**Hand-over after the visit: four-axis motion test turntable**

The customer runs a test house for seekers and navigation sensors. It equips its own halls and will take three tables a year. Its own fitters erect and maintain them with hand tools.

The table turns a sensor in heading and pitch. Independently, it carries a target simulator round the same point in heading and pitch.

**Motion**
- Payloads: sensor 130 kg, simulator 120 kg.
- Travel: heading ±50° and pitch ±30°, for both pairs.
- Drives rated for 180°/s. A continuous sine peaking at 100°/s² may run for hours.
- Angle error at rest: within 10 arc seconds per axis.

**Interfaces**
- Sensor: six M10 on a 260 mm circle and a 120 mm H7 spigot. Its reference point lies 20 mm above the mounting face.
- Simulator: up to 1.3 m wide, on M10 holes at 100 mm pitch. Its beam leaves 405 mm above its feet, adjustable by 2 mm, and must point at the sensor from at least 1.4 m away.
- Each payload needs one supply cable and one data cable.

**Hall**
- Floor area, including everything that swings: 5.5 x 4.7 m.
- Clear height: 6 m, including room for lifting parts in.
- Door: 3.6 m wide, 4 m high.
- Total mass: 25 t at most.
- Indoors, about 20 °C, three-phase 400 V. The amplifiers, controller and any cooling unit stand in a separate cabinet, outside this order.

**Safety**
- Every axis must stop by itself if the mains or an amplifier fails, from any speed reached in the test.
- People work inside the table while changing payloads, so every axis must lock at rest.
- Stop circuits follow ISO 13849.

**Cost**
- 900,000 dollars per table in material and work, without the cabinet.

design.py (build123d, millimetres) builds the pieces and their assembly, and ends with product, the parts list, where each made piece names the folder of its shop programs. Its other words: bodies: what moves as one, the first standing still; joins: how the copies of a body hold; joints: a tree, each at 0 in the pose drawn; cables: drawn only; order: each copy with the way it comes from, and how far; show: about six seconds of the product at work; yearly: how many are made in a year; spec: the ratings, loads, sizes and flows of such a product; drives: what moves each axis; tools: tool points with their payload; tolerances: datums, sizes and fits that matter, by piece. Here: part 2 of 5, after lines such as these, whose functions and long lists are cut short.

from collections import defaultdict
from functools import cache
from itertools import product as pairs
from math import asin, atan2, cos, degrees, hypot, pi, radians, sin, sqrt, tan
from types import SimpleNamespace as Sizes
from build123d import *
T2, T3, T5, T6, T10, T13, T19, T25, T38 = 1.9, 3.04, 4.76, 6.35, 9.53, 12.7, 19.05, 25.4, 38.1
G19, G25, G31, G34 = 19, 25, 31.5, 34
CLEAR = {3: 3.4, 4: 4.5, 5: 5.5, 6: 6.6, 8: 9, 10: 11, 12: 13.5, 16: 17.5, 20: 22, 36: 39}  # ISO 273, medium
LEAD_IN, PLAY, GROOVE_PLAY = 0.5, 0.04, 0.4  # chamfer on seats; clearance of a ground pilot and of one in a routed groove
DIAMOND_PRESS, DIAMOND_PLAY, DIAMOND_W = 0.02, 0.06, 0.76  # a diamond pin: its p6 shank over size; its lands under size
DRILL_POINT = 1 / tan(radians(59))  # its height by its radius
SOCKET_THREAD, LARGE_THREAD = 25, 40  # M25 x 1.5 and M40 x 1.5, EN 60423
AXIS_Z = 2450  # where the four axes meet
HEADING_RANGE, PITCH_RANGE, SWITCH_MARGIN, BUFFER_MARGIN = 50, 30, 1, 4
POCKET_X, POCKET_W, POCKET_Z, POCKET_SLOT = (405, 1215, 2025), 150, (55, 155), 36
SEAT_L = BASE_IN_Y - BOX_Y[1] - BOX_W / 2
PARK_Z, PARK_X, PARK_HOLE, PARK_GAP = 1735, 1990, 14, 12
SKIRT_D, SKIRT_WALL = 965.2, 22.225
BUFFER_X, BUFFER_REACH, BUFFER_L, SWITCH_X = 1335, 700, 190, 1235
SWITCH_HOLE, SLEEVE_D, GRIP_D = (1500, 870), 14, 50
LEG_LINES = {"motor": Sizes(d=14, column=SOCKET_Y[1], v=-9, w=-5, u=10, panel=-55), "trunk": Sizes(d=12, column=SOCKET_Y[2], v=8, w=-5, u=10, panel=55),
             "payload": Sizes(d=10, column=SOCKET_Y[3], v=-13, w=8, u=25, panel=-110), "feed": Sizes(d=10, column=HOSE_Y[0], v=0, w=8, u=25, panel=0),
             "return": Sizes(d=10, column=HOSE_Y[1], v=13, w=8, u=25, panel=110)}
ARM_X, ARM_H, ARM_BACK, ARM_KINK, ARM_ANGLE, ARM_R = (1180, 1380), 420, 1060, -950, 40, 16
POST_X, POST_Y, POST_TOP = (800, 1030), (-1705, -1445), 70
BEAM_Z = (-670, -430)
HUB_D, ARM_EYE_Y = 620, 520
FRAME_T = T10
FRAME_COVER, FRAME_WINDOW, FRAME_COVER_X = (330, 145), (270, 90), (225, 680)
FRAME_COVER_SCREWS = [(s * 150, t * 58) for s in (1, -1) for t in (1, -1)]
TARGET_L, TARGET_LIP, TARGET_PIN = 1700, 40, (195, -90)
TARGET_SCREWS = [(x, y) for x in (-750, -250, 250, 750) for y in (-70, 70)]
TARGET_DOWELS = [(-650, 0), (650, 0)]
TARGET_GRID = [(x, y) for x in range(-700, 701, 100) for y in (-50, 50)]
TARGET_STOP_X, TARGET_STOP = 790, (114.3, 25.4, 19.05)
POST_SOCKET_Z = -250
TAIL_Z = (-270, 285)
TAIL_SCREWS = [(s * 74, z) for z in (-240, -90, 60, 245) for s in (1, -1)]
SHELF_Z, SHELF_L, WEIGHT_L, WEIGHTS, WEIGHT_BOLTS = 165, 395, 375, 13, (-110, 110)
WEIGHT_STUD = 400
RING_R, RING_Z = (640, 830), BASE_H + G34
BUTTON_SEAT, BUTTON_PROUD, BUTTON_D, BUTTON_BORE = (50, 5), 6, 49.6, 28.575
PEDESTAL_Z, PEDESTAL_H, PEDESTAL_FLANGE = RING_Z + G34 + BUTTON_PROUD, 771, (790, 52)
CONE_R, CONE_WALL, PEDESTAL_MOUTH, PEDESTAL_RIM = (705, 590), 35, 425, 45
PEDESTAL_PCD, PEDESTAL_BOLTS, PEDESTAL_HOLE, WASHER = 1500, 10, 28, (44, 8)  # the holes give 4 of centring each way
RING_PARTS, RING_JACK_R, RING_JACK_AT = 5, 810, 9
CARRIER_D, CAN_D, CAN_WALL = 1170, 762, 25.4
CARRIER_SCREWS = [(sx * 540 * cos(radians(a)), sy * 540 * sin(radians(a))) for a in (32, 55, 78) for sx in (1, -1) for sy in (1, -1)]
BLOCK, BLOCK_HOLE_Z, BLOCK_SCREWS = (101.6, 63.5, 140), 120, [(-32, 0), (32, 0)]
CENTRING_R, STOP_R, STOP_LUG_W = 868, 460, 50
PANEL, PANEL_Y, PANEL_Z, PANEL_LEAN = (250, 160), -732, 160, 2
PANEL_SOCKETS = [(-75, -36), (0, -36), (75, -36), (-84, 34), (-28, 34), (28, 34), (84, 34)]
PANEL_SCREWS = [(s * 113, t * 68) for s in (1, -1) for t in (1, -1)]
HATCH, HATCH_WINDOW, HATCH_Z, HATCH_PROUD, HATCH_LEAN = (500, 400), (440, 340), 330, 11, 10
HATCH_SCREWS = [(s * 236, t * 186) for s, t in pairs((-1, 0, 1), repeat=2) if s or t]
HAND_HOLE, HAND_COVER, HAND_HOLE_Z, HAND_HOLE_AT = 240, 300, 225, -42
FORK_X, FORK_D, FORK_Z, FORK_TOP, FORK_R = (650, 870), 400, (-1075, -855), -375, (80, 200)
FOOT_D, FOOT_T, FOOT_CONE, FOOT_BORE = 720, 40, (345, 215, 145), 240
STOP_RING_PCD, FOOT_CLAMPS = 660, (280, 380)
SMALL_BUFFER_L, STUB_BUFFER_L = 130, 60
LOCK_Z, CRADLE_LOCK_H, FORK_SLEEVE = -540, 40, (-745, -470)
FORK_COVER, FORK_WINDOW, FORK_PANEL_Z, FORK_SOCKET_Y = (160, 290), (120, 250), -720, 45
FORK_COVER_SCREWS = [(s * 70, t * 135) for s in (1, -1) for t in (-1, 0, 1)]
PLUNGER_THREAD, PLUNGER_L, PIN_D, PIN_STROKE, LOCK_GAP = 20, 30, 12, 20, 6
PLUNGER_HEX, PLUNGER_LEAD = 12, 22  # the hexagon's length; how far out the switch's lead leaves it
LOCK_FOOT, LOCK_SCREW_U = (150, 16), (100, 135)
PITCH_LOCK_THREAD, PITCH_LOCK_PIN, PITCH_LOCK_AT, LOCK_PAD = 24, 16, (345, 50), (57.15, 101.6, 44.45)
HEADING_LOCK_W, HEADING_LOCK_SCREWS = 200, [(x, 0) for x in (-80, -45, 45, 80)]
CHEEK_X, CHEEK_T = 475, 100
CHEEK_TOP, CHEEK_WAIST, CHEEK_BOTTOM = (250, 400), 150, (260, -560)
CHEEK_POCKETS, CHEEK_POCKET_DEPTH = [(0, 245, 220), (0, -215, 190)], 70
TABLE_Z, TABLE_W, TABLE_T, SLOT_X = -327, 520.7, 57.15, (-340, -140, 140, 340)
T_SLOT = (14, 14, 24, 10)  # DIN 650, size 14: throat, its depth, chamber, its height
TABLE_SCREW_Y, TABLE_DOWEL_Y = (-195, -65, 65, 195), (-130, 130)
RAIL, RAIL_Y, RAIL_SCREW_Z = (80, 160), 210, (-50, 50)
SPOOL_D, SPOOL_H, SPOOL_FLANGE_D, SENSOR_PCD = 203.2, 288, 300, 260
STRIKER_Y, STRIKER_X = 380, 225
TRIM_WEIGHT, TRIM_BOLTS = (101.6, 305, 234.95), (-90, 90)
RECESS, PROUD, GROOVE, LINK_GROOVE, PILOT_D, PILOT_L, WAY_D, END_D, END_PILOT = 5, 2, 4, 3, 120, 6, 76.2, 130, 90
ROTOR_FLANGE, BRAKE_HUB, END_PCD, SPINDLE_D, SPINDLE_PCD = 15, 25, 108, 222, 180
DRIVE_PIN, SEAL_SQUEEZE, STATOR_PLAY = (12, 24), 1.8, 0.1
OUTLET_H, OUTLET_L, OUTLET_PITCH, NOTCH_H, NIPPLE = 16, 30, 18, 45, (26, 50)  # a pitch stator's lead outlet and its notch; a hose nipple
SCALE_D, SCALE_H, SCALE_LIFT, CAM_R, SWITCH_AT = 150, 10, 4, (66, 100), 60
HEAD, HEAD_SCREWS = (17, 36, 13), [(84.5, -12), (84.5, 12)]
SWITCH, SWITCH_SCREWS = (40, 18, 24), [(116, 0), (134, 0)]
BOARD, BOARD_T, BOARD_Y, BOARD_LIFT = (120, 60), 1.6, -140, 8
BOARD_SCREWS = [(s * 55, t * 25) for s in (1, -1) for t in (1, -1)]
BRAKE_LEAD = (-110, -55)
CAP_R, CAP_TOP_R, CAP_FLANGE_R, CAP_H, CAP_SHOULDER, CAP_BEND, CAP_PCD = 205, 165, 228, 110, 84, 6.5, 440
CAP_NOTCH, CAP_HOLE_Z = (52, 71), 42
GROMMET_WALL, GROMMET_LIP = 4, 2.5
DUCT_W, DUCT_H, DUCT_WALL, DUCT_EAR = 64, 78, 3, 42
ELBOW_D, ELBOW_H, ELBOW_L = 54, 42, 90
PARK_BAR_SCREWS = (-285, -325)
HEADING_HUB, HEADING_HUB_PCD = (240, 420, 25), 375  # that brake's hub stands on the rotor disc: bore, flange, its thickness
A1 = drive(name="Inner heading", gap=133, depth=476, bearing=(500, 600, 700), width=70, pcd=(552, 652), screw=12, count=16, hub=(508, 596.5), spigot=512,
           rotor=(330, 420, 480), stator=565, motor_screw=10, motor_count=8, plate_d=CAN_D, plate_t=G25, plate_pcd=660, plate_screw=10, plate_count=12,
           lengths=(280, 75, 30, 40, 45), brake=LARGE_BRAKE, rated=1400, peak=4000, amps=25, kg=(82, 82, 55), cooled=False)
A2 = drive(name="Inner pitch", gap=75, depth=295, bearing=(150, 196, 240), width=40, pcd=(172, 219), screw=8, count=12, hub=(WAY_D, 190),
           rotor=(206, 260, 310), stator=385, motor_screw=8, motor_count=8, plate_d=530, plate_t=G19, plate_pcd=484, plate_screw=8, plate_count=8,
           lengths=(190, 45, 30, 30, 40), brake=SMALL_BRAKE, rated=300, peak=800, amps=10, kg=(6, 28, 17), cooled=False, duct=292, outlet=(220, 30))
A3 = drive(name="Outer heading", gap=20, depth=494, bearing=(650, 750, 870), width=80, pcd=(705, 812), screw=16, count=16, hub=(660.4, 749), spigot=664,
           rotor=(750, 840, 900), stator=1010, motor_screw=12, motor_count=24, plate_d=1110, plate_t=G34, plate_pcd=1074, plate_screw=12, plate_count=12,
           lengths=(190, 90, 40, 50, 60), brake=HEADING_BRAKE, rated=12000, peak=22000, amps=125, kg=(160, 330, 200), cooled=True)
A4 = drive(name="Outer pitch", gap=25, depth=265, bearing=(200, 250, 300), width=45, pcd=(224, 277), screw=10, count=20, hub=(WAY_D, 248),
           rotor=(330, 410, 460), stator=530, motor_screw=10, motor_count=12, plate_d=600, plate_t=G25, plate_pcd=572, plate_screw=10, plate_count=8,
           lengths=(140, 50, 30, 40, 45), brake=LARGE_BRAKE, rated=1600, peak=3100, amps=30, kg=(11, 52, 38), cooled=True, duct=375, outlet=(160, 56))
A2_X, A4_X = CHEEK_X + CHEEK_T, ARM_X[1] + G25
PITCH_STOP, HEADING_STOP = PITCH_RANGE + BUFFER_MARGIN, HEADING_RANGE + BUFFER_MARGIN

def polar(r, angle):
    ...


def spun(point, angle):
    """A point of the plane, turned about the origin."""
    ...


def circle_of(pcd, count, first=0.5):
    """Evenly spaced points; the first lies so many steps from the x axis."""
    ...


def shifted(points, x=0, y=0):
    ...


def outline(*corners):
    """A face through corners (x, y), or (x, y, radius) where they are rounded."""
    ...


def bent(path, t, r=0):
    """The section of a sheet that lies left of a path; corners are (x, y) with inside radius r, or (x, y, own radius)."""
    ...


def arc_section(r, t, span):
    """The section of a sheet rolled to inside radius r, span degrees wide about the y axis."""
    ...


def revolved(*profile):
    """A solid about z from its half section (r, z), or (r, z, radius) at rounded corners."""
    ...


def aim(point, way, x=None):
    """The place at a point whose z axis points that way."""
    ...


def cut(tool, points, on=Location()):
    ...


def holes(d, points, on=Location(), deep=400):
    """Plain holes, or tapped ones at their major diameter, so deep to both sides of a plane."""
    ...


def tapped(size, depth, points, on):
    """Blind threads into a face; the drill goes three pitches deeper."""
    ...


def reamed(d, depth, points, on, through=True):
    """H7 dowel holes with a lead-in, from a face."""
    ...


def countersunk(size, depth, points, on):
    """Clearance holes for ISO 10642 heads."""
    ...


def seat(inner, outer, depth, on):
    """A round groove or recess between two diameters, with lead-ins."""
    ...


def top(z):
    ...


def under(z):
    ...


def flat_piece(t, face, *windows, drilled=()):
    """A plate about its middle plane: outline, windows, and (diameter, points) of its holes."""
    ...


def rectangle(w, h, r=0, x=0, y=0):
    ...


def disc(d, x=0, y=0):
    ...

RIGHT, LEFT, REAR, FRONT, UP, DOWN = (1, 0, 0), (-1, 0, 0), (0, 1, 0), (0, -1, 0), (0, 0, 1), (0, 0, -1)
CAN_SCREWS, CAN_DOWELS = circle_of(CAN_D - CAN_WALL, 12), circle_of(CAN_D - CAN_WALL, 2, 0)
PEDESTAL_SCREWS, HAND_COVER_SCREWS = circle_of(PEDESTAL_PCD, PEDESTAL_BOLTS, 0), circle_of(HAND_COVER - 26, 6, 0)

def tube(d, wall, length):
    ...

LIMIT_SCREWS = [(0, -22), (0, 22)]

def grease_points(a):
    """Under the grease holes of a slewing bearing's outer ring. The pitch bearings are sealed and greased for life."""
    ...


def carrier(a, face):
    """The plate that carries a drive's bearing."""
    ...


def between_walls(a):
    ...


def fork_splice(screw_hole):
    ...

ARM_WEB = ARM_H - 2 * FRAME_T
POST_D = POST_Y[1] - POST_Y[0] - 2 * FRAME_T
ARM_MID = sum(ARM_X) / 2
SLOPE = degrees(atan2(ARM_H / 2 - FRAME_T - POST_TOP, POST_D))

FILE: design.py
def arm_path(k, r=ARM_R, wide=0):
    """The inner (0) or outer (1) line of the right arm seen from above, from its tail to the post."""
    kink = ARM_KINK + (0 if k else (ARM_X[1] - ARM_X[0]) * tan(radians(ARM_ANGLE / 2)))
    second = kink - (ARM_X[k] - POST_X[k]) / tan(radians(ARM_ANGLE))
    return [(ARM_X[k], ARM_BACK), (ARM_X[k], kink, r + wide * k), (POST_X[k], second, r + wide * (1 - k)), (POST_X[k], POST_Y[1])]


def arm_cover_place():
    """The middle of the outer web's slanted face."""
    _, a, b, _ = arm_path(1)
    return aim(((a[0] + b[0]) / 2, (a[1] + b[1]) / 2, 0), (*polar(1, -ARM_ANGLE), 0), (*polar(1, 90 - ARM_ANGLE), 0))


def make_arm_plate():
    return flat_piece(FRAME_T, outline(*arm_path(1, wide=FRAME_T), *arm_path(0, wide=FRAME_T)[::-1]), drilled=[(CLEAR[12], [(ARM_MID, ARM_EYE_Y)])])


def make_arm_outer_web():
    with BuildPart() as web:
        extrude(bent(arm_path(1)[::-1], FRAME_T), ARM_WEB / 2, both=True)
        holes(100, [(0, 0)], aim((ARM_X[1], 0, 0), RIGHT), 20)
        extrude(arm_cover_place() * rectangle(*FRAME_WINDOW, 15), -FRAME_T, mode=Mode.SUBTRACT)
        holes(6, FRAME_COVER_SCREWS, arm_cover_place(), 20)
    return web.part


def make_arm_inner_web():
    return flat_piece(ARM_WEB, bent(arm_path(0), FRAME_T))


def make_arm_diaphragm():
    return flat_piece(FRAME_T, rectangle(ARM_X[1] - ARM_X[0] - 2 * FRAME_T, ARM_WEB), rectangle(100, 240, 45))


def make_arm_hub():
    with BuildPart() as hub:
        add(tube(HUB_D, (HUB_D - PILOT_D) / 2, G25))
        seat(0, PILOT_D, G25, top(G25))
        holes(A4.screw, circle_of(A4.pcd[0], A4.count))
        reamed(8, G25, [(A4.pcd[0] / 2, 0)], top(G25))
        holes(9, circle_of(A4.bearing[2], 4))  # for clamping
    return hub.part


def make_arm_tail():
    return flat_piece(T25, rectangle(ARM_X[1] - ARM_X[0], TAIL_Z[1] - TAIL_Z[0], 6, y=sum(TAIL_Z) / 2), drilled=[(16, TAIL_SCREWS)])


def make_arm_gusset():
    return flat_piece(FRAME_T, outline((0, 0), (0, -120), (15, -120), (105, -15), (105, 0)))


def frame_outline(height):
    a, b = POST_X
    return outline((-b, height), (-b, BEAM_Z[0]), (b, BEAM_Z[0]), (b, height), (a, height), (a, BEAM_Z[1]), (-a, BEAM_Z[1]), (-a, height))


FRAME_COVER_AT = [(s * x, sum(BEAM_Z) / 2) for x in FRAME_COVER_X for s in (1, -1)]


def make_frame_front():
    return flat_piece(FRAME_T, frame_outline(POST_TOP), *[rectangle(*FRAME_WINDOW, 15, *p) for p in FRAME_COVER_AT],
                      drilled=[(6, shifted(FRAME_COVER_SCREWS, *p)) for p in FRAME_COVER_AT])


def make_frame_back():
    return flat_piece(FRAME_T, frame_outline(ARM_H / 2), disc(100, sum(POST_X) / 2), disc(100, -sum(POST_X) / 2))


def post_side(bottom):
    return outline((0, bottom), (POST_D, bottom), (POST_D, ARM_H / 2 - FRAME_T), (0, POST_TOP))


def make_post_outer_side():
    return flat_piece(FRAME_T, post_side(BEAM_Z[0]))


def make_post_inner_side():
    return flat_piece(FRAME_T, post_side(BEAM_Z[1]), drilled=[(SOCKET_THREAD, [(POST_D / 2, POST_SOCKET_Z)])])


def make_post_cap():
    return flat_piece(FRAME_T, rectangle(POST_X[1] - POST_X[0], POST_D / cos(radians(SLOPE))))


def make_frame_bottom():
    return flat_piece(FRAME_T, rectangle(2 * (POST_X[1] - FRAME_T), POST_D))


def make_frame_top():
    with BuildPart() as plate:
        add(flat_piece(T19, rectangle(2 * (POST_X[0] + FRAME_T), POST_D), drilled=[(10, TARGET_SCREWS)]))
        reamed(12, T19, TARGET_DOWELS, top(T19 / 2))
    return plate.part


def make_frame_cover():
    return flat_piece(T3, rectangle(*FRAME_COVER, 10), drilled=[(CLEAR[6], FRAME_COVER_SCREWS)])


TARGET_Y = (POST_Y[0] - POST_Y[1]) / 2 - TARGET_LIP
TARGET_STOP_SCREWS = [(-35, 0), (35, 0)]


def make_target_plate():
    x, end, lip = POST_X[0] - 20, TARGET_L / 2, TARGET_Y + TARGET_LIP - 4
    with BuildPart() as plate:
        extrude(outline((-end, TARGET_Y), (end, TARGET_Y), (end, lip), (x, lip), (x, 125), (-x, 125), (-x, lip), (-end, lip)), T25)
        countersunk(10, T25, TARGET_SCREWS, top(T25))
        holes(10, TARGET_GRID)
        holes(8, [p for s in (1, -1) for p in shifted(TARGET_STOP_SCREWS, s * TARGET_STOP_X, TARGET_Y + 18)])
        reamed(20, T25, [TARGET_PIN, (-TARGET_PIN[0], TARGET_PIN[1])], top(T25))  # the target's own pin goes into the second
        reamed(12, T25, TARGET_DOWELS, top(T25))
    return plate.part


def make_target_stop():
    return flat_piece(TARGET_STOP[2], rectangle(*TARGET_STOP[:2]), drilled=[(CLEAR[8], TARGET_STOP_SCREWS)])


def make_weight_back():
    return flat_piece(T25, rectangle(ARM_X[1] - ARM_X[0], TAIL_Z[1] - TAIL_Z[0], 6, y=sum(TAIL_Z) / 2), drilled=[(CLEAR[16], TAIL_SCREWS)])


def make_weight_shelf():
    return flat_piece(T38, rectangle(ARM_X[1] - ARM_X[0], SHELF_L, 0, y=SHELF_L / 2), drilled=[(20, [(0, SHELF_L - WEIGHT_L / 2 + y) for y in WEIGHT_BOLTS])])


def make_weight_web():
    z = SHELF_Z - T38
    return flat_piece(T13, outline((0, TAIL_Z[0]), (150, TAIL_Z[0]), (150, -200), (330, -200), (330, z), (0, z)), rectangle(130, 190, 30, 215, -70))


def make_counterweight():
    return flat_piece(T25, rectangle(ARM_X[1] - ARM_X[0], WEIGHT_L, 6), drilled=[(CLEAR[20], [(0, y) for y in WEIGHT_BOLTS])])


def make_parking_bar():
    """The origin lies on the pitch axis, at the end plate's face."""
    z, reach = PARK_Z - AXIS_Z - T10 / 2, PARK_X - A4_X - A4.face
    with BuildPart() as bar:
        extrude(bent([(0, PARK_BAR_SCREWS[0] + 20), (0, z), (reach + 20, z)], T10, 12), 30, both=True)
        holes(CLEAR[10], [(y, 0) for y in PARK_BAR_SCREWS], aim((0, 0, 0), RIGHT, REAR), 20)
        holes(PARK_HOLE, [(0, 0)], aim((reach, z, 0), REAR), 20)  # takes the parking plunger
    return bar.part


# ---------------------------------------------------------------- pedestal

PANEL_PLACE = aim((0, PANEL_Y, PANEL_Z), (0, -cos(radians(PANEL_LEAN)), sin(radians(PANEL_LEAN))), RIGHT)
CONE_SLOPE = (CONE_R[0] - CONE_R[1]) / (PEDESTAL_H - PEDESTAL_FLANGE[1])


def on_cone(z, angle):
    """The face of a boss on the cone, so many degrees from the x axis."""
    return Rot(0, 0, angle) * aim((CONE_R[0] - CONE_SLOPE * (z - PEDESTAL_FLANGE[1]), 0, z), (1, 0, tan(radians(HATCH_LEAN))), REAR) * top(HATCH_PROUD)


HATCH_PLACE, HAND_HOLE_PLACE = on_cone(HATCH_Z, 0), on_cone(HAND_HOLE_Z, HAND_HOLE_AT)
BUTTON_SEATS = [(under(0), PEDESTAL_SCREWS), (top(PEDESTAL_H), CARRIER_SCREWS)]


def pedestal_body():
    """The outside of the casting: flange, cone, and the bosses of socket panel, hatch and hand hole, all with draft."""
    r, t = PEDESTAL_FLANGE
    with BuildPart() as body:
        add(revolved((0, 0), (r, 0), (r - 1.2, t, 4), (CONE_R[0], t, 15), (CONE_R[1], PEDESTAL_H), (0, PEDESTAL_H)))
        with BuildSketch(Plane.XY.offset(t - 10)):
            add(rectangle(PANEL[0] + 40, 200, 10, y=PANEL_Y + 100 - (PANEL_Z - t + 10) * tan(radians(PANEL_LEAN))))
        extrude(amount=PANEL_Z + PANEL[1] / 2 + 25 - t, taper=PANEL_LEAN)
        x, y, foot = HATCH[0] / 2 + 5, HATCH[1] / 2 + 5, t - 15 - HATCH_Z
        extrude(HATCH_PLACE * outline((-x - 15, foot), (x + 15, foot), (x, y, 12), (-x, y, 12)), -100)
        x, foot = HAND_COVER / 2 + 5, t - 15 - HAND_HOLE_Z
        extrude(HAND_HOLE_PLACE * outline((-x - 15, foot), (x + 15, foot), (x, x, x - 5), (-x, x, x - 5)), -60)
    return body.part


def pedestal_room(past=10):
    """What the core leaves free: the cone's inside, and a recess behind the socket panel."""
    foot, neck = CONE_R[0] - CONE_WALL + CONE_SLOPE * PEDESTAL_FLANGE[1], PEDESTAL_H - PEDESTAL_RIM
    with BuildPart() as room:
        extrude(PANEL_PLACE * top(-CONE_WALL) * rectangle(PANEL[0] - 30, PANEL[1] - 20, 16), -150)
        fillet(room.faces().sort_by(Axis.Y)[0].edges(), 10)
        add(revolved((0, -past), (foot, -past), (foot, 0), (CONE_R[1] - CONE_WALL + CONE_SLOPE * PEDESTAL_RIM, neck, 20), (PEDESTAL_MOUTH, neck, 5),
                     (PEDESTAL_MOUTH, PEDESTAL_H + past), (0, PEDESTAL_H + past)))
    return room.part


def pedestal_openings():
    """The hatch takes a fitter's head and shoulders, and the inner heading's cap passes it aslant; the hand hole reaches the backs of the sockets."""
    return [extrude(HATCH_PLACE * rectangle(*HATCH_WINDOW, 30), -120), extrude(HAND_HOLE_PLACE * disc(HAND_HOLE), -100)]


def make_pedestal(seated=True):
    openings = pedestal_openings()
    with BuildPart() as pedestal:
        add(pedestal_body())
        add([pedestal_room(), *openings], mode=Mode.SUBTRACT)
        tapped(6, 14, HATCH_SCREWS, HATCH_PLACE)
        tapped(6, 14, HAND_COVER_SCREWS, HAND_HOLE_PLACE)
        holes(PEDESTAL_HOLE, PEDESTAL_SCREWS, deep=PEDESTAL_FLANGE[1] + 1)
        holes(16, CARRIER_SCREWS, top(PEDESTAL_H), PEDESTAL_RIM + 6)
        holes(26, PANEL_SOCKETS, PANEL_PLACE, 130)
        tapped(8, 16, PANEL_SCREWS, PANEL_PLACE)
        r, depth = BUTTON_SEAT[0] / 2, BUTTON_SEAT[1]
        for face, points in BUTTON_SEATS if seated else ():
            cut(revolved((0, 0), (r, 0), (r, -depth), (0, -depth - r * DRILL_POINT)), points, face)
    return pedestal.part


def button_profile():
    """z = 0 is its flat face; the cone matches the drill's point."""
    def cone(r):
        return r, -BUTTON_PROUD - BUTTON_SEAT[1] - (BUTTON_SEAT[0] / 2 - r) * DRILL_POINT

    bore, r = BUTTON_BORE / 2, BUTTON_D / 2
    return [(bore, 0), (r, 0), cone(r), cone(bore + 1), (bore, cone(bore + 1)[1])]


def make_seat_button():
    with BuildPart() as button:
        with BuildSketch(Plane.XZ):
            add(outline(*button_profile()))
        revolve(axis=Axis.Z)
    return button.part


def make_hatch_cover():
    return flat_piece(T3, rectangle(*HATCH, 12), drilled=[(CLEAR[6], HATCH_SCREWS)])


def make_hand_hole_cover():
    return flat_piece(T3, disc(HAND_COVER), drilled=[(CLEAR[6], HAND_COVER_SCREWS)])


def make_socket_panel():
    return flat_piece(T10, rectangle(*PANEL, 6), drilled=[(SOCKET_THREAD, PANEL_SOCKETS), (CLEAR[8], PANEL_SCREWS)])


def make_foot_ring():
    """One part of the ring, over two pads; jacking screws in its threads carry the pedestal while the pads are fitted."""
    return flat_piece(G34, arc_section(RING_R[0], RING_R[1] - RING_R[0], 360 / RING_PARTS - 0.1),
                      drilled=[(CLEAR[20], [polar(PEDESTAL_PCD / 2, 90 + s * 180 / PEDESTAL_BOLTS) for s in (1, -1)]), (16, [polar(RING_JACK_R, 90 + s * RING_JACK_AT) for s in (1, -1)])])


def make_foot_pad():
    """A fitting pad: each is finished to the gap measured when the inner axes meet the outer ones, up to 4 over this thickness or under it."""
    return flat_piece(G34, rectangle(150, 130, 6), drilled=[(CLEAR[20], [(0, 0)])])


def make_stop_block():
    """Carries a centring screw or a buffer."""
    with BuildPart() as block:
        Box(*BLOCK, align=(Align.CENTER, Align.CENTER, Align.MIN))
        holes(CLEAR[12], BLOCK_SCREWS)
        holes(16, [(0, 0)], aim((0, 0, BLOCK_HOLE_Z), REAR))
    return block.part


def stop_block_places():
    """Two blocks whose buffers meet the stop ring's lug; the threads point along y."""
    reach = STOP_LUG_W / 2 + STUB_BUFFER_L + BLOCK[1] / 2
    return [Rot(0, 0, s * HEADING_STOP) * Pos(s * reach, -STOP_R) * Rot(0, 0, s * 90) for s in (1, -1)]


HEADING_LOCK_Y = FOOT_D / 2 + LOCK_GAP + T38 / 2  # the middle of the heading lock's block
LOCK_LEAD_Y = HEADING_LOCK_Y + T38 / 2 + PLUNGER_HEX  # where its lead goes down, between the block and the pedestal's mouth


def make_heading_lock_block():
    """It stands close to the stop ring, so that the pin's push hardly twists it on its screws."""
    with BuildPart() as block:
        Box(HEADING_LOCK_W, T38, BLOCK[2], align=(Align.CENTER, Align.CENTER, Align.MIN))
        holes(CLEAR[12], HEADING_LOCK_SCREWS)
        holes(PITCH_LOCK_THREAD, [(0, 0)], aim((0, 0, BLOCK_HOLE_Z), REAR))
    return block.part


def make_pedestal_carrier():
    with BuildPart() as plate:
        add(carrier(A1, disc(CARRIER_D)))
        holes(CLEAR[16], CARRIER_SCREWS)
        holes(12, [(p.X, -p.Y) for at in stop_block_places() for p in [(at * Pos(*s)).position for s in BLOCK_SCREWS]])
        tapped(12, 22, shifted(HEADING_LOCK_SCREWS, y=HEADING_LOCK_Y), under(0))  # blind, as the motor can is welded on below
        holes(SLEEVE_D, [(0, -LOCK_LEAD_Y)])
    return plate.part


def make_motor_can():
    with BuildPart() as can:
        add(tube(CAN_D, CAN_WALL, between_walls(A1)))
        tapped(8, 24, CAN_SCREWS, top(between_walls(A1)))
        reamed(12, 24, CAN_DOWELS, top(between_walls(A1)), through=False)
    return can.part


def make_drum_carrier():
    return carrier(A3, disc(SKIRT_D))


# ---------------------------------------------------------------- inner yoke

FORK_WEB, FORK_MID = FORK_D - 2 * T13, sum(FORK_X) / 2


def fork_path(k, t=0):
    """The inner (0) or outer (1) line of the U, from left to right."""
    x, z, r = FORK_X[k], FORK_Z[1 - k], FORK_R[k] - t
    return [(-x, FORK_TOP - G25), (-x, z, r), (x, z, r), (x, FORK_TOP - G25)]


LOCK_SCREWS = [(-A2_X - LOCK_GAP - u, LOCK_Z) for u in LOCK_SCREW_U]


def make_fork_face():
    return flat_piece(T13, outline(*fork_path(1), *fork_path(0)[::-1]), drilled=[(12, LOCK_SCREWS), (SLEEVE_D, [FORK_SLEEVE])])


FORK_COVER_AT = [(s * FORK_MID, FORK_PANEL_Z) for s in (1, -1)]


def make_fork_front_face():
    return flat_piece(T13, outline(*fork_path(1), *fork_path(0)[::-1]), *[rectangle(*FORK_WINDOW, 20, *p) for p in FORK_COVER_AT],
                      drilled=[(6, shifted(FORK_COVER_SCREWS, *p)) for p in FORK_COVER_AT])


def make_fork_cover():
    return flat_piece(T3, rectangle(*FORK_COVER, 10), drilled=[(CLEAR[6], FORK_COVER_SCREWS)])


def make_fork_panel():
    """The harness parts here, below the splice."""
    return flat_piece(T10, outline(*[(x - FORK_MID, s * FORK_WEB / 2) for x, s in ((FORK_X[0] + T10, -1), (FORK_X[1] - T13, -1), (FORK_X[1] - T13, 1), (FORK_X[0] + T10, 1))]),
                      drilled=[(SOCKET_THREAD, [(0, s * FORK_SOCKET_Y) for s in (1, -1)])])


def make_fork_outer_wrap():
    with BuildPart() as wrap:
        extrude(bent(fork_path(1, T13), T13), FORK_WEB / 2, both=True)
        holes(FOOT_BORE, [(0, 0)], aim((0, FORK_Z[0], 0), REAR), 20)
    return wrap.part


def make_fork_inner_wrap():
    return flat_piece(FORK_WEB, bent(fork_path(0)[::-1], T10))


def make_fork_diaphragm():
    return flat_piece(T13, rectangle(FORK_WEB, FORK_Z[1] - FORK_Z[0] - T13 - T10), rectangle(220, 120, 50))


def make_fork_flange():
    return fork_splice(12)


def fork_foot_body(stock=0):
    """Flange and cone, with the saddle that the U is welded into."""
    r, (base, tip, height) = FOOT_D / 2, FOOT_CONE
    with BuildPart() as body:
        add(revolved((0, -stock), (r, -stock), (r - 1, FOOT_T, 3), (base, FOOT_T, 4), (tip, FOOT_T + height), (0, FOOT_T + height)))
        with BuildSketch(Plane.YZ):
            add(outline((-FORK_D / 2, FOOT_T), (FORK_D / 2, FOOT_T), (FORK_D / 2 + 2.6, FOOT_T + height + 1), (-FORK_D / 2 - 2.6, FOOT_T + height + 1)))
        extrude(amount=r, both=True, mode=Mode.SUBTRACT)
        add(revolved((0, -stock), (FOOT_BORE / 2, -stock), (FOOT_BORE / 2 + 1.5, FOOT_T), (0, FOOT_T)), mode=Mode.SUBTRACT)
    return body.part


def make_fork_foot():
    with BuildPart() as foot:
        add(fork_foot_body())
        seat(A1.hub[0] - 2, A1.hub[1] + GROOVE_PLAY, LINK_GROOVE, under(0))
        tapped(A1.screw, 24, circle_of(A1.pcd[0], A1.count), under(LINK_GROOVE))
        reamed(12, 22, [(A1.pcd[0] / 2, 0)], under(LINK_GROOVE), through=False)
        tapped(10, 20, circle_of(STOP_RING_PCD, 6, 0), under(0))
        holes(9, [p for pcd in FOOT_CLAMPS for p in circle_of(pcd, 4)])
    return foot.part


def make_stop_ring():
    with BuildPart() as ring:
        with BuildSketch():
            Circle(FOOT_D / 2)
            Rectangle(STOP_LUG_W, STOP_R + 35, align=(Align.CENTER, Align.MAX))
            with Locations((0, FOOT_D / 2)):
                Rectangle(PITCH_LOCK_PIN + 2, 2 * PIN_STROKE, mode=Mode.SUBTRACT)  # takes the heading lock's pin
        extrude(amount=T19 / 2, both=True)
        holes(A1.hub[1] + 3.5, [(0, 0)])
        holes(CLEAR[10], circle_of(STOP_RING_PCD, 6, 0))
    return ring.part


def make_lock_block(height):
    """An angle that holds a parking plunger so high above its foot."""
    (length, foot), face = LOCK_FOOT, PLUNGER_L - PLUNGER_THREAD
    with BuildPart() as block:
        extrude(outline((face, 0), (length, 0), (length, foot), (PLUNGER_L, foot, 5), (PLUNGER_L, height + 22, 5), (face, height + 22, 5)), T38 / 2, both=True)
        holes(CLEAR[12], [(u, 0) for u in LOCK_SCREW_U], Location(Plane.XZ))
        holes(PLUNGER_THREAD, [(0, 0)], aim((0, height, 0), RIGHT))
    return block.part


# ---------------------------------------------------------------- cradle

RAIL_Z = TABLE_Z - TABLE_T - RAIL[1] / 2
CHEEK_SCREWS = [(y, TABLE_Z - TABLE_T / 2) for y in TABLE_SCREW_Y] + [(s * RAIL_Y, RAIL_Z + z) for s in (1, -1) for z in RAIL_SCREW_Z]
SOCKET_DISC_SCREWS = circle_of(144, 3, 0.25)
CHEEK_DOWELS = [(y, TABLE_Z - TABLE_T / 2) for y in TABLE_DOWEL_Y]
SPOOL_SCREWS, SPOOL_DOWELS = circle_of(SPOOL_D - T19, 6), circle_of(SPOOL_D - T19, 2, 0)


def make_cheek():
    half = [(*CHEEK_BOTTOM, 10), (CHEEK_BOTTOM[0], TABLE_Z, 60), (CHEEK_WAIST, 0, 120), (*CHEEK_TOP, 10)]
    with BuildPart() as cheek:
        extrude(outline(*half, *[(-y, z, r) for y, z, r in half[::-1]]), CHEEK_T)
        seat(0, PILOT_D, CHEEK_T, top(CHEEK_T))
        for y, z, d in CHEEK_POCKETS:
            seat(0, d, CHEEK_POCKET_DEPTH, Pos(y, z, CHEEK_T))
        tapped(A2.screw, 28, circle_of(A2.pcd[0], A2.count), top(CHEEK_T))
        reamed(8, 14, [(-A2.pcd[0] / 2, 0)], top(CHEEK_T), through=False)
        holes(CLEAR[12], CHEEK_SCREWS)
        reamed(16, CHEEK_T, CHEEK_DOWELS, top(CHEEK_T))  # reamed with the table, while a mandrel lies in both cheeks' pilots
        reamed(PIN_D, PIN_STROKE, [(s * (FORK_D / 2 + CRADLE_LOCK_H), LOCK_Z) for s in (1, -1)], top(CHEEK_T), through=False)  # takes the parking plunger
        tapped(6, 14, SOCKET_DISC_SCREWS, under(0))
        tapped(16, 34, [(y, 0) for y in TRIM_BOLTS], aim((0, CHEEK_TOP[1], CHEEK_T / 2), REAR, RIGHT))
    return cheek.part


def make_table():
    throat, depth, chamber, height = T_SLOT
    with BuildPart() as table:
        Box(2 * CHEEK_X, TABLE_W, TABLE_T, align=(Align.CENTER, Align.CENTER, Align.MAX))
        with BuildSketch(Plane.XZ):
            with Locations(*[(x, 0) for x in SLOT_X]):
                Rectangle(throat, 2 * depth)
            with Locations(*[(x, -depth - height / 2) for x in SLOT_X]):
                Rectangle(chamber, height)
        extrude(amount=TABLE_W, both=True, mode=Mode.SUBTRACT)
        holes(CLEAR[10], SPOOL_SCREWS)
        reamed(8, 14, SPOOL_DOWELS, top(0), through=False)
        for s in (1, -1):
            end = aim((s * CHEEK_X, 0, -TABLE_T / 2), (s, 0, 0), REAR)
            tapped(12, 34, [(y, 0) for y in TABLE_SCREW_Y], end)
            reamed(16, 44, [(y, 0) for y in TABLE_DOWEL_Y], end, through=False)
    return table.part


def rail_section():
    """The rail lies on its side."""
    with BuildSketch() as section:
        Rectangle(*RAIL[::-1])
        with GridLocations(40, RAIL[0], 3, 2):
            Rectangle(10, 16, mode=Mode.SUBTRACT)
        Rectangle(64, 44, mode=Mode.SUBTRACT)
    return section.sketch


def make_table_rail():
    section = Plane.YZ * rail_section()
    with BuildPart() as rail:
        extrude(section, CHEEK_X, both=True)
        for s in (1, -1):
            tapped(12, 34, [(z, 0) for z in RAIL_SCREW_Z], aim((s * CHEEK_X, 0, 0), (s, 0, 0), REAR))
    return rail.part

def make_spool():
    with BuildPart() as spool:
        add(tube(SPOOL_D, T19, SPOOL_H))
        for end in (top(SPOOL_H), under(0)):
            tapped(10, 26, SPOOL_SCREWS, end)
            reamed(8, 14, SPOOL_DOWELS, end, through=False)
    return spool.part


def make_spool_flange():
    """The sensor's datum is the ground face, the H7 bore and the pin hole."""
    with BuildPart() as flange:
        add(tube(SPOOL_FLANGE_D, (SPOOL_FLANGE_D - PILOT_D) / 2, G19))
        seat(0, PILOT_D, G19, top(G19))
        countersunk(10, G19, SPOOL_SCREWS, top(G19))
        holes(10, circle_of(SENSOR_PCD, 6, 0))
        reamed(8, G19, SPOOL_DOWELS, top(G19))
        reamed(10, G19, [(0, SENSOR_PCD / 2)], top(G19))
    return flange.part


def make_striker():
    x, y = CHEEK_T / 2, STRIKER_Y
    half = [(x, y - 110, 30), (STRIKER_X, y - 35, 8), (STRIKER_X, y + 35, 8), (x, y + 35, 30), (-x, CHEEK_TOP[0], 30)]
    return flat_piece(T19, outline(*half, *[(u, -v, r) for u, v, r in half[::-1]]), drilled=[(CLEAR[16], [(0, y) for y in TRIM_BOLTS])])


def make_trim_weight():
    with BuildPart() as weight:
        Box(*TRIM_WEIGHT, align=(Align.CENTER, Align.CENTER, Align.MIN))
        holes(CLEAR[16], [(0, y) for y in TRIM_BOLTS])
    return weight.part


def make_socket_disc():
    return flat_piece(T6, disc(168), drilled=[(SOCKET_THREAD, [(0, 0)]), (CLEAR[6], SOCKET_DISC_SCREWS)])


# ---------------------------------------------------------------- drives; z runs along the axis, from the link into the housing

END_SCREWS, DRIVE_PINS, SPINDLE_PINS = circle_of(END_PCD, 4), circle_of(END_PCD, 4, 0), circle_of(SPINDLE_PCD, 2, 0)
CAP_SCREWS, ENCODER_PINS = circle_of(CAP_PCD, 6, 0), circle_of(END_PCD, 2, 0)
HEADING_HUB_SCREWS, HEADING_HUB_DOWELS = circle_of(HEADING_HUB_PCD, 12), circle_of(HEADING_HUB_PCD, 2, 0)
SWITCH_ANGLES = (90 - SWITCH_AT, 90 + SWITCH_AT)


def link_dowel(a):
    return 12 if a.heading else 8


def stepped(*corners):
    """A turned half section through corners (diameter, z); a third number chamfers that corner."""
    at, profile = [Vector(d / 2, z) for d, z, *_ in corners], []
    for k, corner in enumerate(corners):
        near = [at[k] + (at[j % len(at)] - at[k]).normalized() * corner[2] for j in (k - 1, k + 1)] if len(corner) > 2 else [at[k]]
        profile += [(p.X, p.Y) for p in near]
    return profile


def shaft_nose(z):
    """The end that carries the brake hub: a pilot centres it, and four pins take its torque."""
    return [(END_D, z, LEAD_IN), (END_PILOT - PLAY, z), (END_PILOT - PLAY, z + 3, LEAD_IN), (WAY_D, z + 3)]


def pitch_shaft_profile(a):
    bore, flange = a.bearing[0] - PLAY, a.hub[1]
    return stepped((WAY_D, -PILOT_L), (PILOT_D - PLAY, -PILOT_L, LEAD_IN), (PILOT_D - PLAY, 0), (flange, 0, 1), (flange, a.seat, LEAD_IN), (bore, a.seat),
                   (bore, a.disc_top, 1), (END_D, a.disc_top), *shaft_nose(a.shaft_end))


def make_pitch_shaft(a):
    with BuildPart() as shaft:
        add(revolved(*pitch_shaft_profile(a)))
        holes(CLEAR[a.screw], circle_of(a.pcd[0], a.count))
        reamed(link_dowel(a), 14, [(a.pcd[0] / 2, 0)], under(0), through=False)
        tapped(8, 22, END_SCREWS, top(a.shaft_end))
        reamed(DRIVE_PIN[0], DRIVE_PIN[1] / 2 + 2, DRIVE_PINS, top(a.shaft_end), through=False)
    return shaft.part


def make_heading_hub(a):
    with BuildPart() as hub:
        add(tube(a.hub[1], (a.hub[1] - a.hub[0]) / 2, a.seat))
        seat(0, a.spigot, PILOT_L, top(a.seat))
        holes(CLEAR[a.screw], circle_of(a.pcd[0], a.count))
        reamed(link_dowel(a), 22, [(a.pcd[0] / 2, 0)], under(0), through=False)
    return hub.part


def spindle_profile(a):
    length = a.shaft_end - a.disc_top
    nose = [(END_D, length, LEAD_IN), (WAY_D, length)] if a is A3 else shaft_nose(length)  # the outer heading's carries only the encoder, on its pins
    return stepped((WAY_D, -PILOT_L), (PILOT_D - PLAY, -PILOT_L, LEAD_IN), (PILOT_D - PLAY, 0), (SPINDLE_D, 0, 1), (SPINDLE_D, 20, 1), (END_D, 20), *nose)


def make_spindle(a):
    with BuildPart() as spindle:
        add(revolved(*spindle_profile(a)))
        holes(CLEAR[10], circle_of(SPINDLE_PCD, 6))
        reamed(12, 20, SPINDLE_PINS, under(0))
        tapped(8, 22, END_SCREWS, top(a.shaft_end - a.disc_top))
        reamed(DRIVE_PIN[0], DRIVE_PIN[1] / 2 + 2, ENCODER_PINS if a is A3 else DRIVE_PINS, top(a.shaft_end - a.disc_top), through=False)
    return spindle.part


def disc_d(a):
    return max(a.rotor[2], a.bearing[1])


def make_rotor_disc(a):
    t = a.disc_top - a.disc
    with BuildPart() as plate:
        with BuildSketch(Plane.XY.offset(t)):
            Circle(disc_d(a) / 2)
        extrude(amount=-(G34 if a.heading else G19))
        seat(0, PILOT_D if a.heading else a.bearing[0], G34, top(t))
        seat(a.rotor[0] - PLAY, disc_d(a) + 4, GROOVE, top(t))
        holes(CLEAR[a.screw], circle_of(a.pcd[0], a.count))
        holes(a.motor_screw, circle_of(a.rotor_pcd, a.motor_count))
        if a.heading:
            seat(a.bearing[0] - PLAY, disc_d(a) + 4, LINK_GROOVE, under(-LINK_GROOVE))
            holes(10, circle_of(SPINDLE_PCD, 6))
            reamed(12, G34, SPINDLE_PINS, top(t))
            holes(9, circle_of(a.rotor[0] * 0.82, 8))
        if a is A3:
            holes(16, HEADING_HUB_SCREWS)
            reamed(16, G34, HEADING_HUB_DOWELS, top(t))
    return plate.part


def encoder_hub_profile(a):
    pilot = END_PILOT - PLAY
    foot = [(WAY_D, 0)] if a is A3 else [(WAY_D, -3), (pilot, -3, LEAD_IN), (pilot, 0)]
    return stepped(*foot, (END_D, 0, LEAD_IN), *shaft_nose(a.face + SCALE_LIFT - a.nose))


def make_encoder_hub(a):
    with BuildPart() as hub:
        add(revolved(*encoder_hub_profile(a)))
        holes(CLEAR[8], END_SCREWS)
        if a is A3:
            reamed(DRIVE_PIN[0], DRIVE_PIN[1] / 2 + 2, ENCODER_PINS, under(0), through=False)
    return hub.part


def make_limit_cam(travel):
    """Its lobe reaches a switch a little beyond each end of the travel."""
    with BuildPart() as cam:
        with BuildSketch():
            Circle(CAM_R[0])
            add(arc_section(CAM_R[0] - 5, CAM_R[1] - CAM_R[0] + 5, 2 * (SWITCH_AT - travel - SWITCH_MARGIN)))
        extrude(amount=T5)
        holes(WAY_D + 4, [(0, 0)])
        holes(CLEAR[8], END_SCREWS)
    return cam.part


def motor_outlet(a):
    return polar(a.stator_pcd / 2, 90 - 360 / a.motor_count)


WATER_PORTS = [polar(A3.stator_pcd / 2, angle + 360 / A3.motor_count) for angle in (90, 270)]


def jack_points(a):
    """Threads for eye bolts, and for the screws that let the stator down and draw it off against the magnets; two guide rods stand in the wall meanwhile."""
    return [polar(a.plate_pcd / 2, angle + s * 360 / a.plate_count) for angle in (90, 270) for s in (1, -1)]


def duct_screws(a):
    return [(s * DUCT_EAR, a.duct) for s in (1, -1)]


def make_end_plate(a):
    face = top(a.plate_t)
    with BuildPart() as plate:
        with BuildSketch():
            Circle(a.plate_d / 2)
            if not a.heading:
                add(rectangle(2 * DUCT_EAR + 24, 200, 10, y=a.duct - 55))
            if a is A4:
                add(rectangle(90, 200, 10, y=PARK_BAR_SCREWS[1] + 75))
        extrude(amount=a.plate_t)
        holes(END_D + 10, [(0, 0)])
        seat(a.rotor[2] + 1, a.stator + GROOVE_PLAY, GROOVE, under(0))
        holes(CLEAR[a.plate_screw], circle_of(a.plate_pcd, a.plate_count))
        reamed(12, a.plate_t, circle_of(a.plate_pcd, 2, 0), face)
        countersunk(a.motor_screw, a.plate_t, circle_of(a.stator_pcd, a.motor_count), face)
        holes(CLEAR[a.brake.screw], circle_of(a.brake.pcd, a.brake.count))
        holes(18, [BRAKE_LEAD])
        holes(16 if a is A3 else 12, jack_points(a))
        tapped(6, 11, CAP_SCREWS, face)
        tapped(4, 10, [spun(p, turn) for turn in (0, 180) for p in HEAD_SCREWS] + [spun(p, turn) for turn in SWITCH_ANGLES for p in SWITCH_SCREWS], face)
        tapped(3, 8, shifted(BOARD_SCREWS, y=BOARD_Y), face)
        if a.heading:
            holes(LARGE_THREAD if a is A3 else SOCKET_THREAD, [motor_outlet(a)])
        else:
            holes(44, [(0, a.duct)])
            tapped(5, 11, duct_screws(a), face)
        if a is A3:
            holes(NIPPLE[0] + 6, WATER_PORTS)
        if a is A4:
            holes(10, [(0, y) for y in PARK_BAR_SCREWS])
    return plate.part


CAP_PATH = [(0, CAP_H - T3), (CAP_TOP_R, CAP_H - T3), (CAP_R - T3, CAP_SHOULDER), (CAP_R - T3, 0), (CAP_FLANGE_R, 0)]  # its inside


def make_cap(outlets):
    """Its notches are open below, so that it comes off the cables."""
    with BuildPart() as cap:
        with BuildSketch(Plane.XZ):
            add(bent(CAP_PATH, T3, CAP_BEND))
        revolve(axis=Axis.Z)
        holes(CLEAR[6], CAP_SCREWS, deep=10)
        for s in (1, -1)[:outlets]:
            extrude(rectangle(CAP_NOTCH[0], 100, y=s * CAP_R), CAP_NOTCH[1], mode=Mode.SUBTRACT)
    return cap.part


def make_duct(a):
    length = a.duct + 32 - CAP_R + 5
    with BuildPart() as duct:
        with Locations((0, CAP_R - 5, 0)):
            Box(DUCT_W, length, DUCT_H, align=(Align.CENTER, Align.MIN, Align.MIN))
        fillet(duct.edges().group_by(Axis.Z)[-1].sort_by(Axis.Y)[1:], 6)
        extrude(rectangle(2 * DUCT_EAR + 16, 24, 6, y=a.duct), DUCT_WALL)
        with Locations((0, CAP_R - 5, 0)):
            Box(DUCT_W - 2 * DUCT_WALL, length - DUCT_WALL, DUCT_H - DUCT_WALL, align=(Align.CENTER, Align.MIN, Align.MIN), mode=Mode.SUBTRACT)
        add(revolved((0, 0), (CAP_FLANGE_R + 1, 0), (CAP_FLANGE_R + 1, T3 + 1), (CAP_R + 9, T3 + 1), (CAP_R + 1, 12), (CAP_R + 1, CAP_H), (0, CAP_H)), mode=Mode.SUBTRACT)
        holes(CLEAR[5], duct_screws(a))
    return duct.part


def make_junction_board():
    with BuildPart() as board:
        with BuildSketch():
            RectangleRounded(*BOARD, 3)
        extrude(amount=BOARD_T)
        holes(3.2, BOARD_SCREWS)
    return board.part


# ---------------------------------------------------------------- bought parts

HEADS = {3: 5.5, 4: 7, 5: 8.5, 6: 10, 8: 13, 10: 16, 12: 18, 16: 24, 20: 30}
KEYS = {3: 2.5, 4: 3, 5: 4, 6: 5, 8: 6, 10: 8, 12: 10, 16: 14, 20: 17}
BUTTONS = {5: (9.5, 2.75, 3), 6: (10.5, 3.3, 4), 8: (14, 4.4, 5), 10: (17.5, 5.5, 6)}


def shank(size, length):
    return [(0, -length), (size / 2 - LEAD_IN, -length), (size / 2, LEAD_IN - length)]


def hexagon(across):
    return outline(*circle_of(across / cos(pi / 6), 6, 0))


def socket_screw(profile, height, key, depth):
    with BuildPart() as screw:
        add(revolved(*profile, (0, height)))
        extrude(top(height) * hexagon(key), -depth, mode=Mode.SUBTRACT)
    return screw.part


def make_cap_screw(size, length):
    r = HEADS[size] / 2
    return socket_screw([*shank(size, length), (size / 2, 0), (r, 0), (r, 0.9 * size), (r - 0.1 * size, size)], size, KEYS[size], 0.55 * size)


def make_button_screw(size, length):
    d, height, key = BUTTONS[size]
    return socket_screw([*shank(size, length), (size / 2, 0), (d / 2, 0), (d / 2, 0.15 * height), (0.45 * d, 0.5 * height), (0.65 * key, height)], height, key, 0.6 * height)


def make_countersunk_screw(size, length):
    return socket_screw([*shank(size, length), (size / 2, -0.62 * size), (1.12 * size, 0)], 0, KEYS[size - 2], 0.4 * size)


def make_set_screw(size, length):
    return socket_screw([*shank(size, length), (size / 2, 0)], 0, KEYS[size - 4], 0.4 * size)


def make_hex_bolt(size, length):
    with BuildPart() as bolt:
        add(revolved(*shank(size, length), (size / 2, 0), (0, 0)))
        extrude(hexagon(1.5 * size), 0.625 * size)
    return bolt.part


def make_weight_stud():
    return revolved(*shank(20, WEIGHT_STUD), (10, -LEAD_IN), (10 - LEAD_IN, 0), (0, 0))


def make_lock_nut():
    with BuildPart() as nut:
        extrude(hexagon(30), 18)
        add(revolved((0, 18), (14, 18), (12, 24), (0, 24)))
        holes(20, [(0, 0)])
    return nut.part


def make_thick_washer():
    return tube(WASHER[0], (WASHER[0] - 21) / 2, WASHER[1])


def make_grease_nipple():
    with BuildPart() as nipple:
        add(revolved(*shank(6, 5.5), (3, 0), (2.5, 3), (2.2, 6), (3.25, 8), (2, 10), (0, 10)))
        extrude(hexagon(7), 3)
    return nipple.part


def make_weld_nut():
    with BuildPart() as nut:
        extrude(hexagon(19), 10)
        holes(12, [(0, 0)])
    return nut.part


def make_earth_stud():
    """With its nut; the site's earth conductor goes under it."""
    with BuildPart() as terminal:
        add(revolved(*shank(8, 12), (4, 0), (10, 0), (10, 3), (4, 3), (4, 22), (0, 22)))
        extrude(top(8) * hexagon(13), 6.5)
    return terminal.part


def make_dowel(d, length):
    return revolved((0, 0), (0.4 * d, 0), (d / 2, d / 10), (d / 2, length - d / 10), (0.4 * d, length), (0, length))


def make_diamond_pin(d, length):
    """Its upper half is cut back to two lands, which hold along y and give along x."""
    x = DIAMOND_W * d / 2
    y = x * tan(radians(60))
    with BuildPart() as pin:
        with BuildSketch():
            Circle((d - DIAMOND_PLAY) / 2)
            add(outline((x, 0), (0, y), (-x, 0), (0, -y)), mode=Mode.INTERSECT)
        extrude(amount=length)
        Cylinder((d + DIAMOND_PRESS) / 2, length / 2, align=(Align.CENTER, Align.CENTER, Align.MIN))
        add(make_dowel(d + DIAMOND_PRESS, length), mode=Mode.INTERSECT)
    return pin.part


def make_eye_bolt(size, length, collar, ring, bore):
    with BuildPart() as eye:
        add(revolved(*shank(size, length), (size / 2, 0), (collar / 2, 0), (collar / 2, 0.12 * collar), (0.22 * collar, 0.4 * collar), (0, 0.4 * collar)))
        with Locations(Pos(0, 0, ring / 2 + 0.1 * collar) * Rot(90, -90, 0)):
            Torus((ring + bore) / 4, (ring - bore) / 4)
    return eye.part


def make_levelling_wedge():
    with BuildPart() as wedge:
        with Locations((0, 5, 0)):
            Box(170, SEAT_L - 50, POCKET_Z[1], align=(Align.CENTER, Align.CENTER, Align.MIN))
        with Locations((0, SEAT_L / 2, POCKET_Z[0] + 3)):
            Box(POCKET_W - 10, 40, POCKET_Z[1] - POCKET_Z[0] - 6, align=(Align.CENTER, Align.CENTER, Align.MIN))
        with Locations((0, SEAT_L / 2, 0)):
            Box(POCKET_SLOT - 4, 40, POCKET_Z[0] + 3, align=(Align.CENTER, Align.CENTER, Align.MIN))
        extrude(aim((0, SEAT_L / 2 + 20, sum(POCKET_Z) / 2), REAR) * hexagon(19), -14, mode=Mode.SUBTRACT)
        holes(CLEAR[16], [(0, 0)])
        holes(30, [(0, 0)], deep=POCKET_Z[1] - 30)
    return wedge.part


def make_buffer(d, length, nose, size, stud):
    """A body with a plunger's nose, on a stud."""
    return revolved(*shank(size, stud), (size / 2, 0), (d / 2, 0), (d / 2, length - nose, d / 6), (d / 5, length - nose), (d / 5, length, d / 12), (0, length))


BUFFER_STROKE = 40  # at its end the target posts still clear the parking brackets
LIMIT_L, LIMIT_BODY, LIMIT_TRAVEL = BUFFER_L + 30, 100, 75  # the switch opens 2.5 degrees before the buffer is met, and outlasts its stroke


def make_limit_switch():
    with BuildPart() as switch:
        Box(44, 62, LIMIT_BODY, align=(Align.CENTER, Align.CENTER, Align.MIN))
        fillet(switch.edges().filter_by(Axis.Z), 5)
        knob = LIMIT_L - 30
        add(revolved((0, LIMIT_BODY), (18, LIMIT_BODY), (18, knob - LIMIT_TRAVEL), (7, knob - LIMIT_TRAVEL), (7, knob), (15, knob), (15, LIMIT_L, 12), (0, LIMIT_L)))
        tapped(5, 14, LIMIT_SCREWS, under(0))
    return switch.part


def make_plunger(thread, length, pin):
    """Drawn back and latched, which closes its switch; the lead leaves along x."""
    knob = PLUNGER_HEX + PIN_STROKE
    with BuildPart() as plunger:
        add(revolved(*shank(thread, length), (thread / 2, 0), (pin / 2, 0), (pin / 2, knob), (16.5, knob + 6), (16.5, knob + 24, 6), (0, knob + 24)))
        extrude(Rot(0, 0, 30) * hexagon(thread + 2), PLUNGER_HEX)
        extrude(aim((0, 0, PLUNGER_HEX / 2), RIGHT) * disc(8), PLUNGER_LEAD)
    return plunger.part


# No two circuits take the same plug: shell, thread, the angle from the main key to the coding key, what it is
SOCKETS = {"Power socket": (42, SOCKET_THREAD, 80, "motor socket, 630 V, 30 A"), "Inner pitch motor socket": (42, SOCKET_THREAD, 160, "motor socket, 630 V, 15 A"),
           "Outer pitch motor socket": (42, SOCKET_THREAD, 240, "motor socket, 630 V, 30 A"), "Large power socket": (58, LARGE_THREAD, 80, "motor socket, 630 V, 150 A"),
           "Payload socket": (39, SOCKET_THREAD, 80, "supply socket, 4 poles, 60 V, 8 A"), "Signal socket": (36, SOCKET_THREAD, 60, "signal socket, 19 poles"),
           **{f"{a.name} trunk socket": (36, SOCKET_THREAD, 120 + 60 * k, "signal socket, 18 poles and 2 of 10 A") for k, a in enumerate((A1, A2, A3, A4))},
           "Thermistor socket": (32, SOCKET_THREAD, 80, "signal socket, 2 poles"), "Parking socket": (32, SOCKET_THREAD, 160, "signal socket, 4 poles")}
SOCKET_L, INSERT_L, THREAD_L = 26, 12, 9


def make_socket(name):
    d, thread, coding, _ = SOCKETS[name]
    with BuildPart() as socket:
        add(revolved(*shank(thread, THREAD_L), (thread / 2, 0), (d / 2, 0), (d / 2, 5), (d / 2 - 3, 5), (d / 2 - 3, SOCKET_L), (d / 2 - 6, SOCKET_L), (d / 2 - 6, INSERT_L), (0, INSERT_L)))
        for angle, width in ((0, 3), (coding, 1.5)):
            with Locations(Rot(0, 0, angle) * Pos(d / 2 - 6, 0, 19)):
                Box(4, width, 14)
    return socket.part


def make_hose_coupling():
    with BuildPart() as coupling:
        add(revolved(*shank(SOCKET_THREAD, THREAD_L), (SOCKET_THREAD / 2, 0), (12, 0), (12, SOCKET_L, 2), (0, SOCKET_L)))
        extrude(hexagon(27), 7)
        holes(10, [(0, 0)])
    return coupling.part


def make_angled_socket():
    """With its plug, which points along y."""
    r = ELBOW_D / 2
    with BuildPart() as socket:
        add(revolved(*shank(LARGE_THREAD, 15), (LARGE_THREAD / 2, 0), (r + 2, 0), (r + 2, ELBOW_H + r + 2, 8), (0, ELBOW_H + r + 2)))
        extrude(aim((0, 0, ELBOW_H), REAR) * disc(ELBOW_D - 6), ELBOW_L)
    return socket.part


GLAND_LANES = [(14, 2.8), (5, -7.2)]  # the motor cable and the thermistor's lead: diameter, across


def make_gland(thread, lanes):
    with BuildPart() as gland:
        add(revolved(*shank(thread, THREAD_L), (thread / 2, 0), (thread / 2 + 1.5, 0), (thread / 2 + 1.5, 30, 3), (0, 30)))
        extrude(hexagon(thread + 5), 6)
        for d, x in lanes:
            holes(d, [(x, 0)])
    return gland.part


def make_cable_grip():
    r = GRIP_D / 2 + 0.6
    with BuildPart() as grip:
        add(revolved((0, 0), (r, 0), (r, T19), (r - 2, T19 + 3), (0, T19 + 3)))
        for line in LEG_LINES.values():
            holes(line.d, [(line.v, line.w)])
    return grip.part


def make_cable_sleeve():
    """Those that carry no cable keep their membrane."""
    r = SLEEVE_D / 2 + 0.25
    return revolved((3, -T13), (r, -T13), (r, 0), (r + 3, 0), (r + 3, 3, 1), (3, 3))


def raceway(a, play, floating):
    """A locating bearing's rings are tied to each other along the axis; a floating one's slide on their rollers."""
    r, z = a.bearing[1] / 2 + play, a.width / 2
    return [] if floating else [(r, z - 9), (r + 1.5, z - 7), (r + 1.5, z + 7), (r, z + 9)]


def make_outer_ring(a, floating=False):
    r, out = a.bearing[1] / 2 + 0.1, a.bearing[2] / 2
    with BuildPart() as ring:
        add(revolved((r, 0), (out - 1, 0), (out, 1), (out, a.width - 1), (out - 1, a.width), (r, a.width), *raceway(a, 0.1, floating)[::-1]))
        holes(CLEAR[a.screw], circle_of(a.pcd[1], a.count))
        holes(HEADS[a.screw] + 1.5, circle_of(a.pcd[1], a.count), top(a.width), a.screw + 2)
        for x, y in grease_points(a):
            holes(5, [(x, y)], deep=a.width / 2 + 4)
            extrude(aim((x, y, a.width / 2), (-x, -y, 0)) * disc(4), (a.pcd[1] - a.bearing[1]) / 2, mode=Mode.SUBTRACT)
    return ring.part


def make_inner_ring(a, floating=False):
    bore, r, end = a.bearing[0] / 2, a.bearing[1] / 2, a.width + PROUD
    foot = [(bore, 1), (bore + 1, 0)]
    if a.heading:
        pilot = (a.spigot - PLAY) / 2
        foot = [(bore, -5), (pilot - 1, -5), (pilot, -4), (pilot, 0)]
    with BuildPart() as ring:
        add(revolved(*foot, (r, 0), *raceway(a, 0, floating), (r, end), (bore + 1, end), (bore, end - 1)))
        holes(CLEAR[a.screw], circle_of(a.pcd[0], a.count))
    return ring.part


def make_seal(a):
    """A V-ring, whose lip the carrier at z = 0 presses back. It is sold 4 % under its hub, and drawn nearly as stretched."""
    bore, out = a.hub[1] / 2 - 1.95, a.hub[1] / 2 + max(8, a.hub[1] / 50)
    return revolved((bore, -14), (out, -14), (out, -7), (out - 5, -6), (out + 1, SEAL_SQUEEZE - 1), (out, SEAL_SQUEEZE), (out - 7, -4), (bore, -4))


def make_grommet():
    """A split frame that stays round the cables."""
    (w, h), near, far = CAP_NOTCH, CAP_R - T3 - 2.2, CAP_R + 0.2
    with BuildPart() as grommet:
        extrude(outline((-w / 2 - 0.2, near), (w / 2 + 0.2, near), (w / 2 + 0.2, far), (-w / 2 - 0.2, far)), h + 0.2)
        for y in (near - GROMMET_LIP / 2, far + GROMMET_LIP / 2):
            extrude(top(12) * rectangle(w + 2 * GROMMET_LIP, GROMMET_LIP, y=y), h + GROMMET_LIP - 12)
        extrude(Plane.XZ.offset(-CAP_R) * rectangle(w - 2 * GROMMET_WALL, h - 2 * GROMMET_WALL, 4, y=h / 2), 20, both=True, mode=Mode.SUBTRACT)
    return grommet.part


def make_stator(a):
    """The outer axes' stators have their water jacket in the shell."""
    bore, out, length = a.rotor[2] / 2 + 1.5, (a.stator - STATOR_PLAY) / 2, a.depth + GROOVE - a.disc_top - (20 if a.heading else 2)
    with BuildPart() as stator:
        add(revolved((bore, 0), (bore, 18 - length), (bore + 3, 18 - length), (bore + 3, -length, 5), (out - 8, -length, 5), (out - 8, 18 - length),
                     (out - 1, 18 - length), (out, 21 - length), (out, -1), (out - 1, 0)))
        if not a.heading:
            with Locations((0, a.stator / 2, a.outlet[0] - a.depth - GROOVE)):
                Box(a.outlet[1], 2 * OUTLET_H, OUTLET_L)
        if a is A3:
            with Locations(*WATER_PORTS):
                Cylinder(NIPPLE[0] / 2, NIPPLE[1], align=(Align.CENTER, Align.CENTER, Align.MIN))
        tapped(a.motor_screw, 24, circle_of(a.stator_pcd, a.motor_count), top(0))
    return stator.part


def make_rotor(a):
    flange, bore, out = (d / 2 for d in a.rotor)
    length = a.depth - a.disc_top - 12
    with BuildPart() as rotor:
        add(revolved((flange + 1, 0), (out - 5, 0), (out - 5, 22), (out, 22), (out, length), (bore, length), (bore, ROTOR_FLANGE), (flange, ROTOR_FLANGE), (flange, 1)))
        holes(CLEAR[a.motor_screw], circle_of(a.rotor_pcd, a.motor_count))
    return rotor.part


def spline(b, play=0):
    root, tip, teeth, fillet_r = b.spline
    tooth = (root, -0.32, fillet_r), (tip, -0.18, 0), (tip, 0.18, 0), (root, 0.32, fillet_r)
    return outline(*[(*polar(d / 2 + play, 360 * (k + u) / teeth), r) for k in range(teeth) for d, u, r in tooth])


def make_brake_body(b):
    r, wide, rim = END_D / 2 + 5, b.spline[1] / 2 + 1, b.d / 2 - 25
    low, high = b.disc[0] - b.length - 0.3, sum(b.disc) - b.length + 0.3
    recess = [(r, high + 20), (wide, high + 20)] if wide > r else []
    with BuildPart() as body:
        add(revolved((r, 0), *recess, (wide, high), (rim, high), (rim, low), (wide, low), (wide, -b.length), (b.d / 2, -b.length, 2), (b.d / 2, 0, 2)))
        tapped(b.screw, 2 * b.screw + 2, circle_of(b.pcd, b.count), top(0))
    return body.part


def make_brake_rotor(b):
    """The lined disc, or the heading brake's pack of discs."""
    with BuildPart() as rotor:
        with BuildSketch(Plane.XY.offset(b.disc[0] - b.length)):
            Circle(b.d / 2 - 27)
            add(spline(b, 0.2), mode=Mode.SUBTRACT)
        extrude(amount=b.disc[1])
    return rotor.part
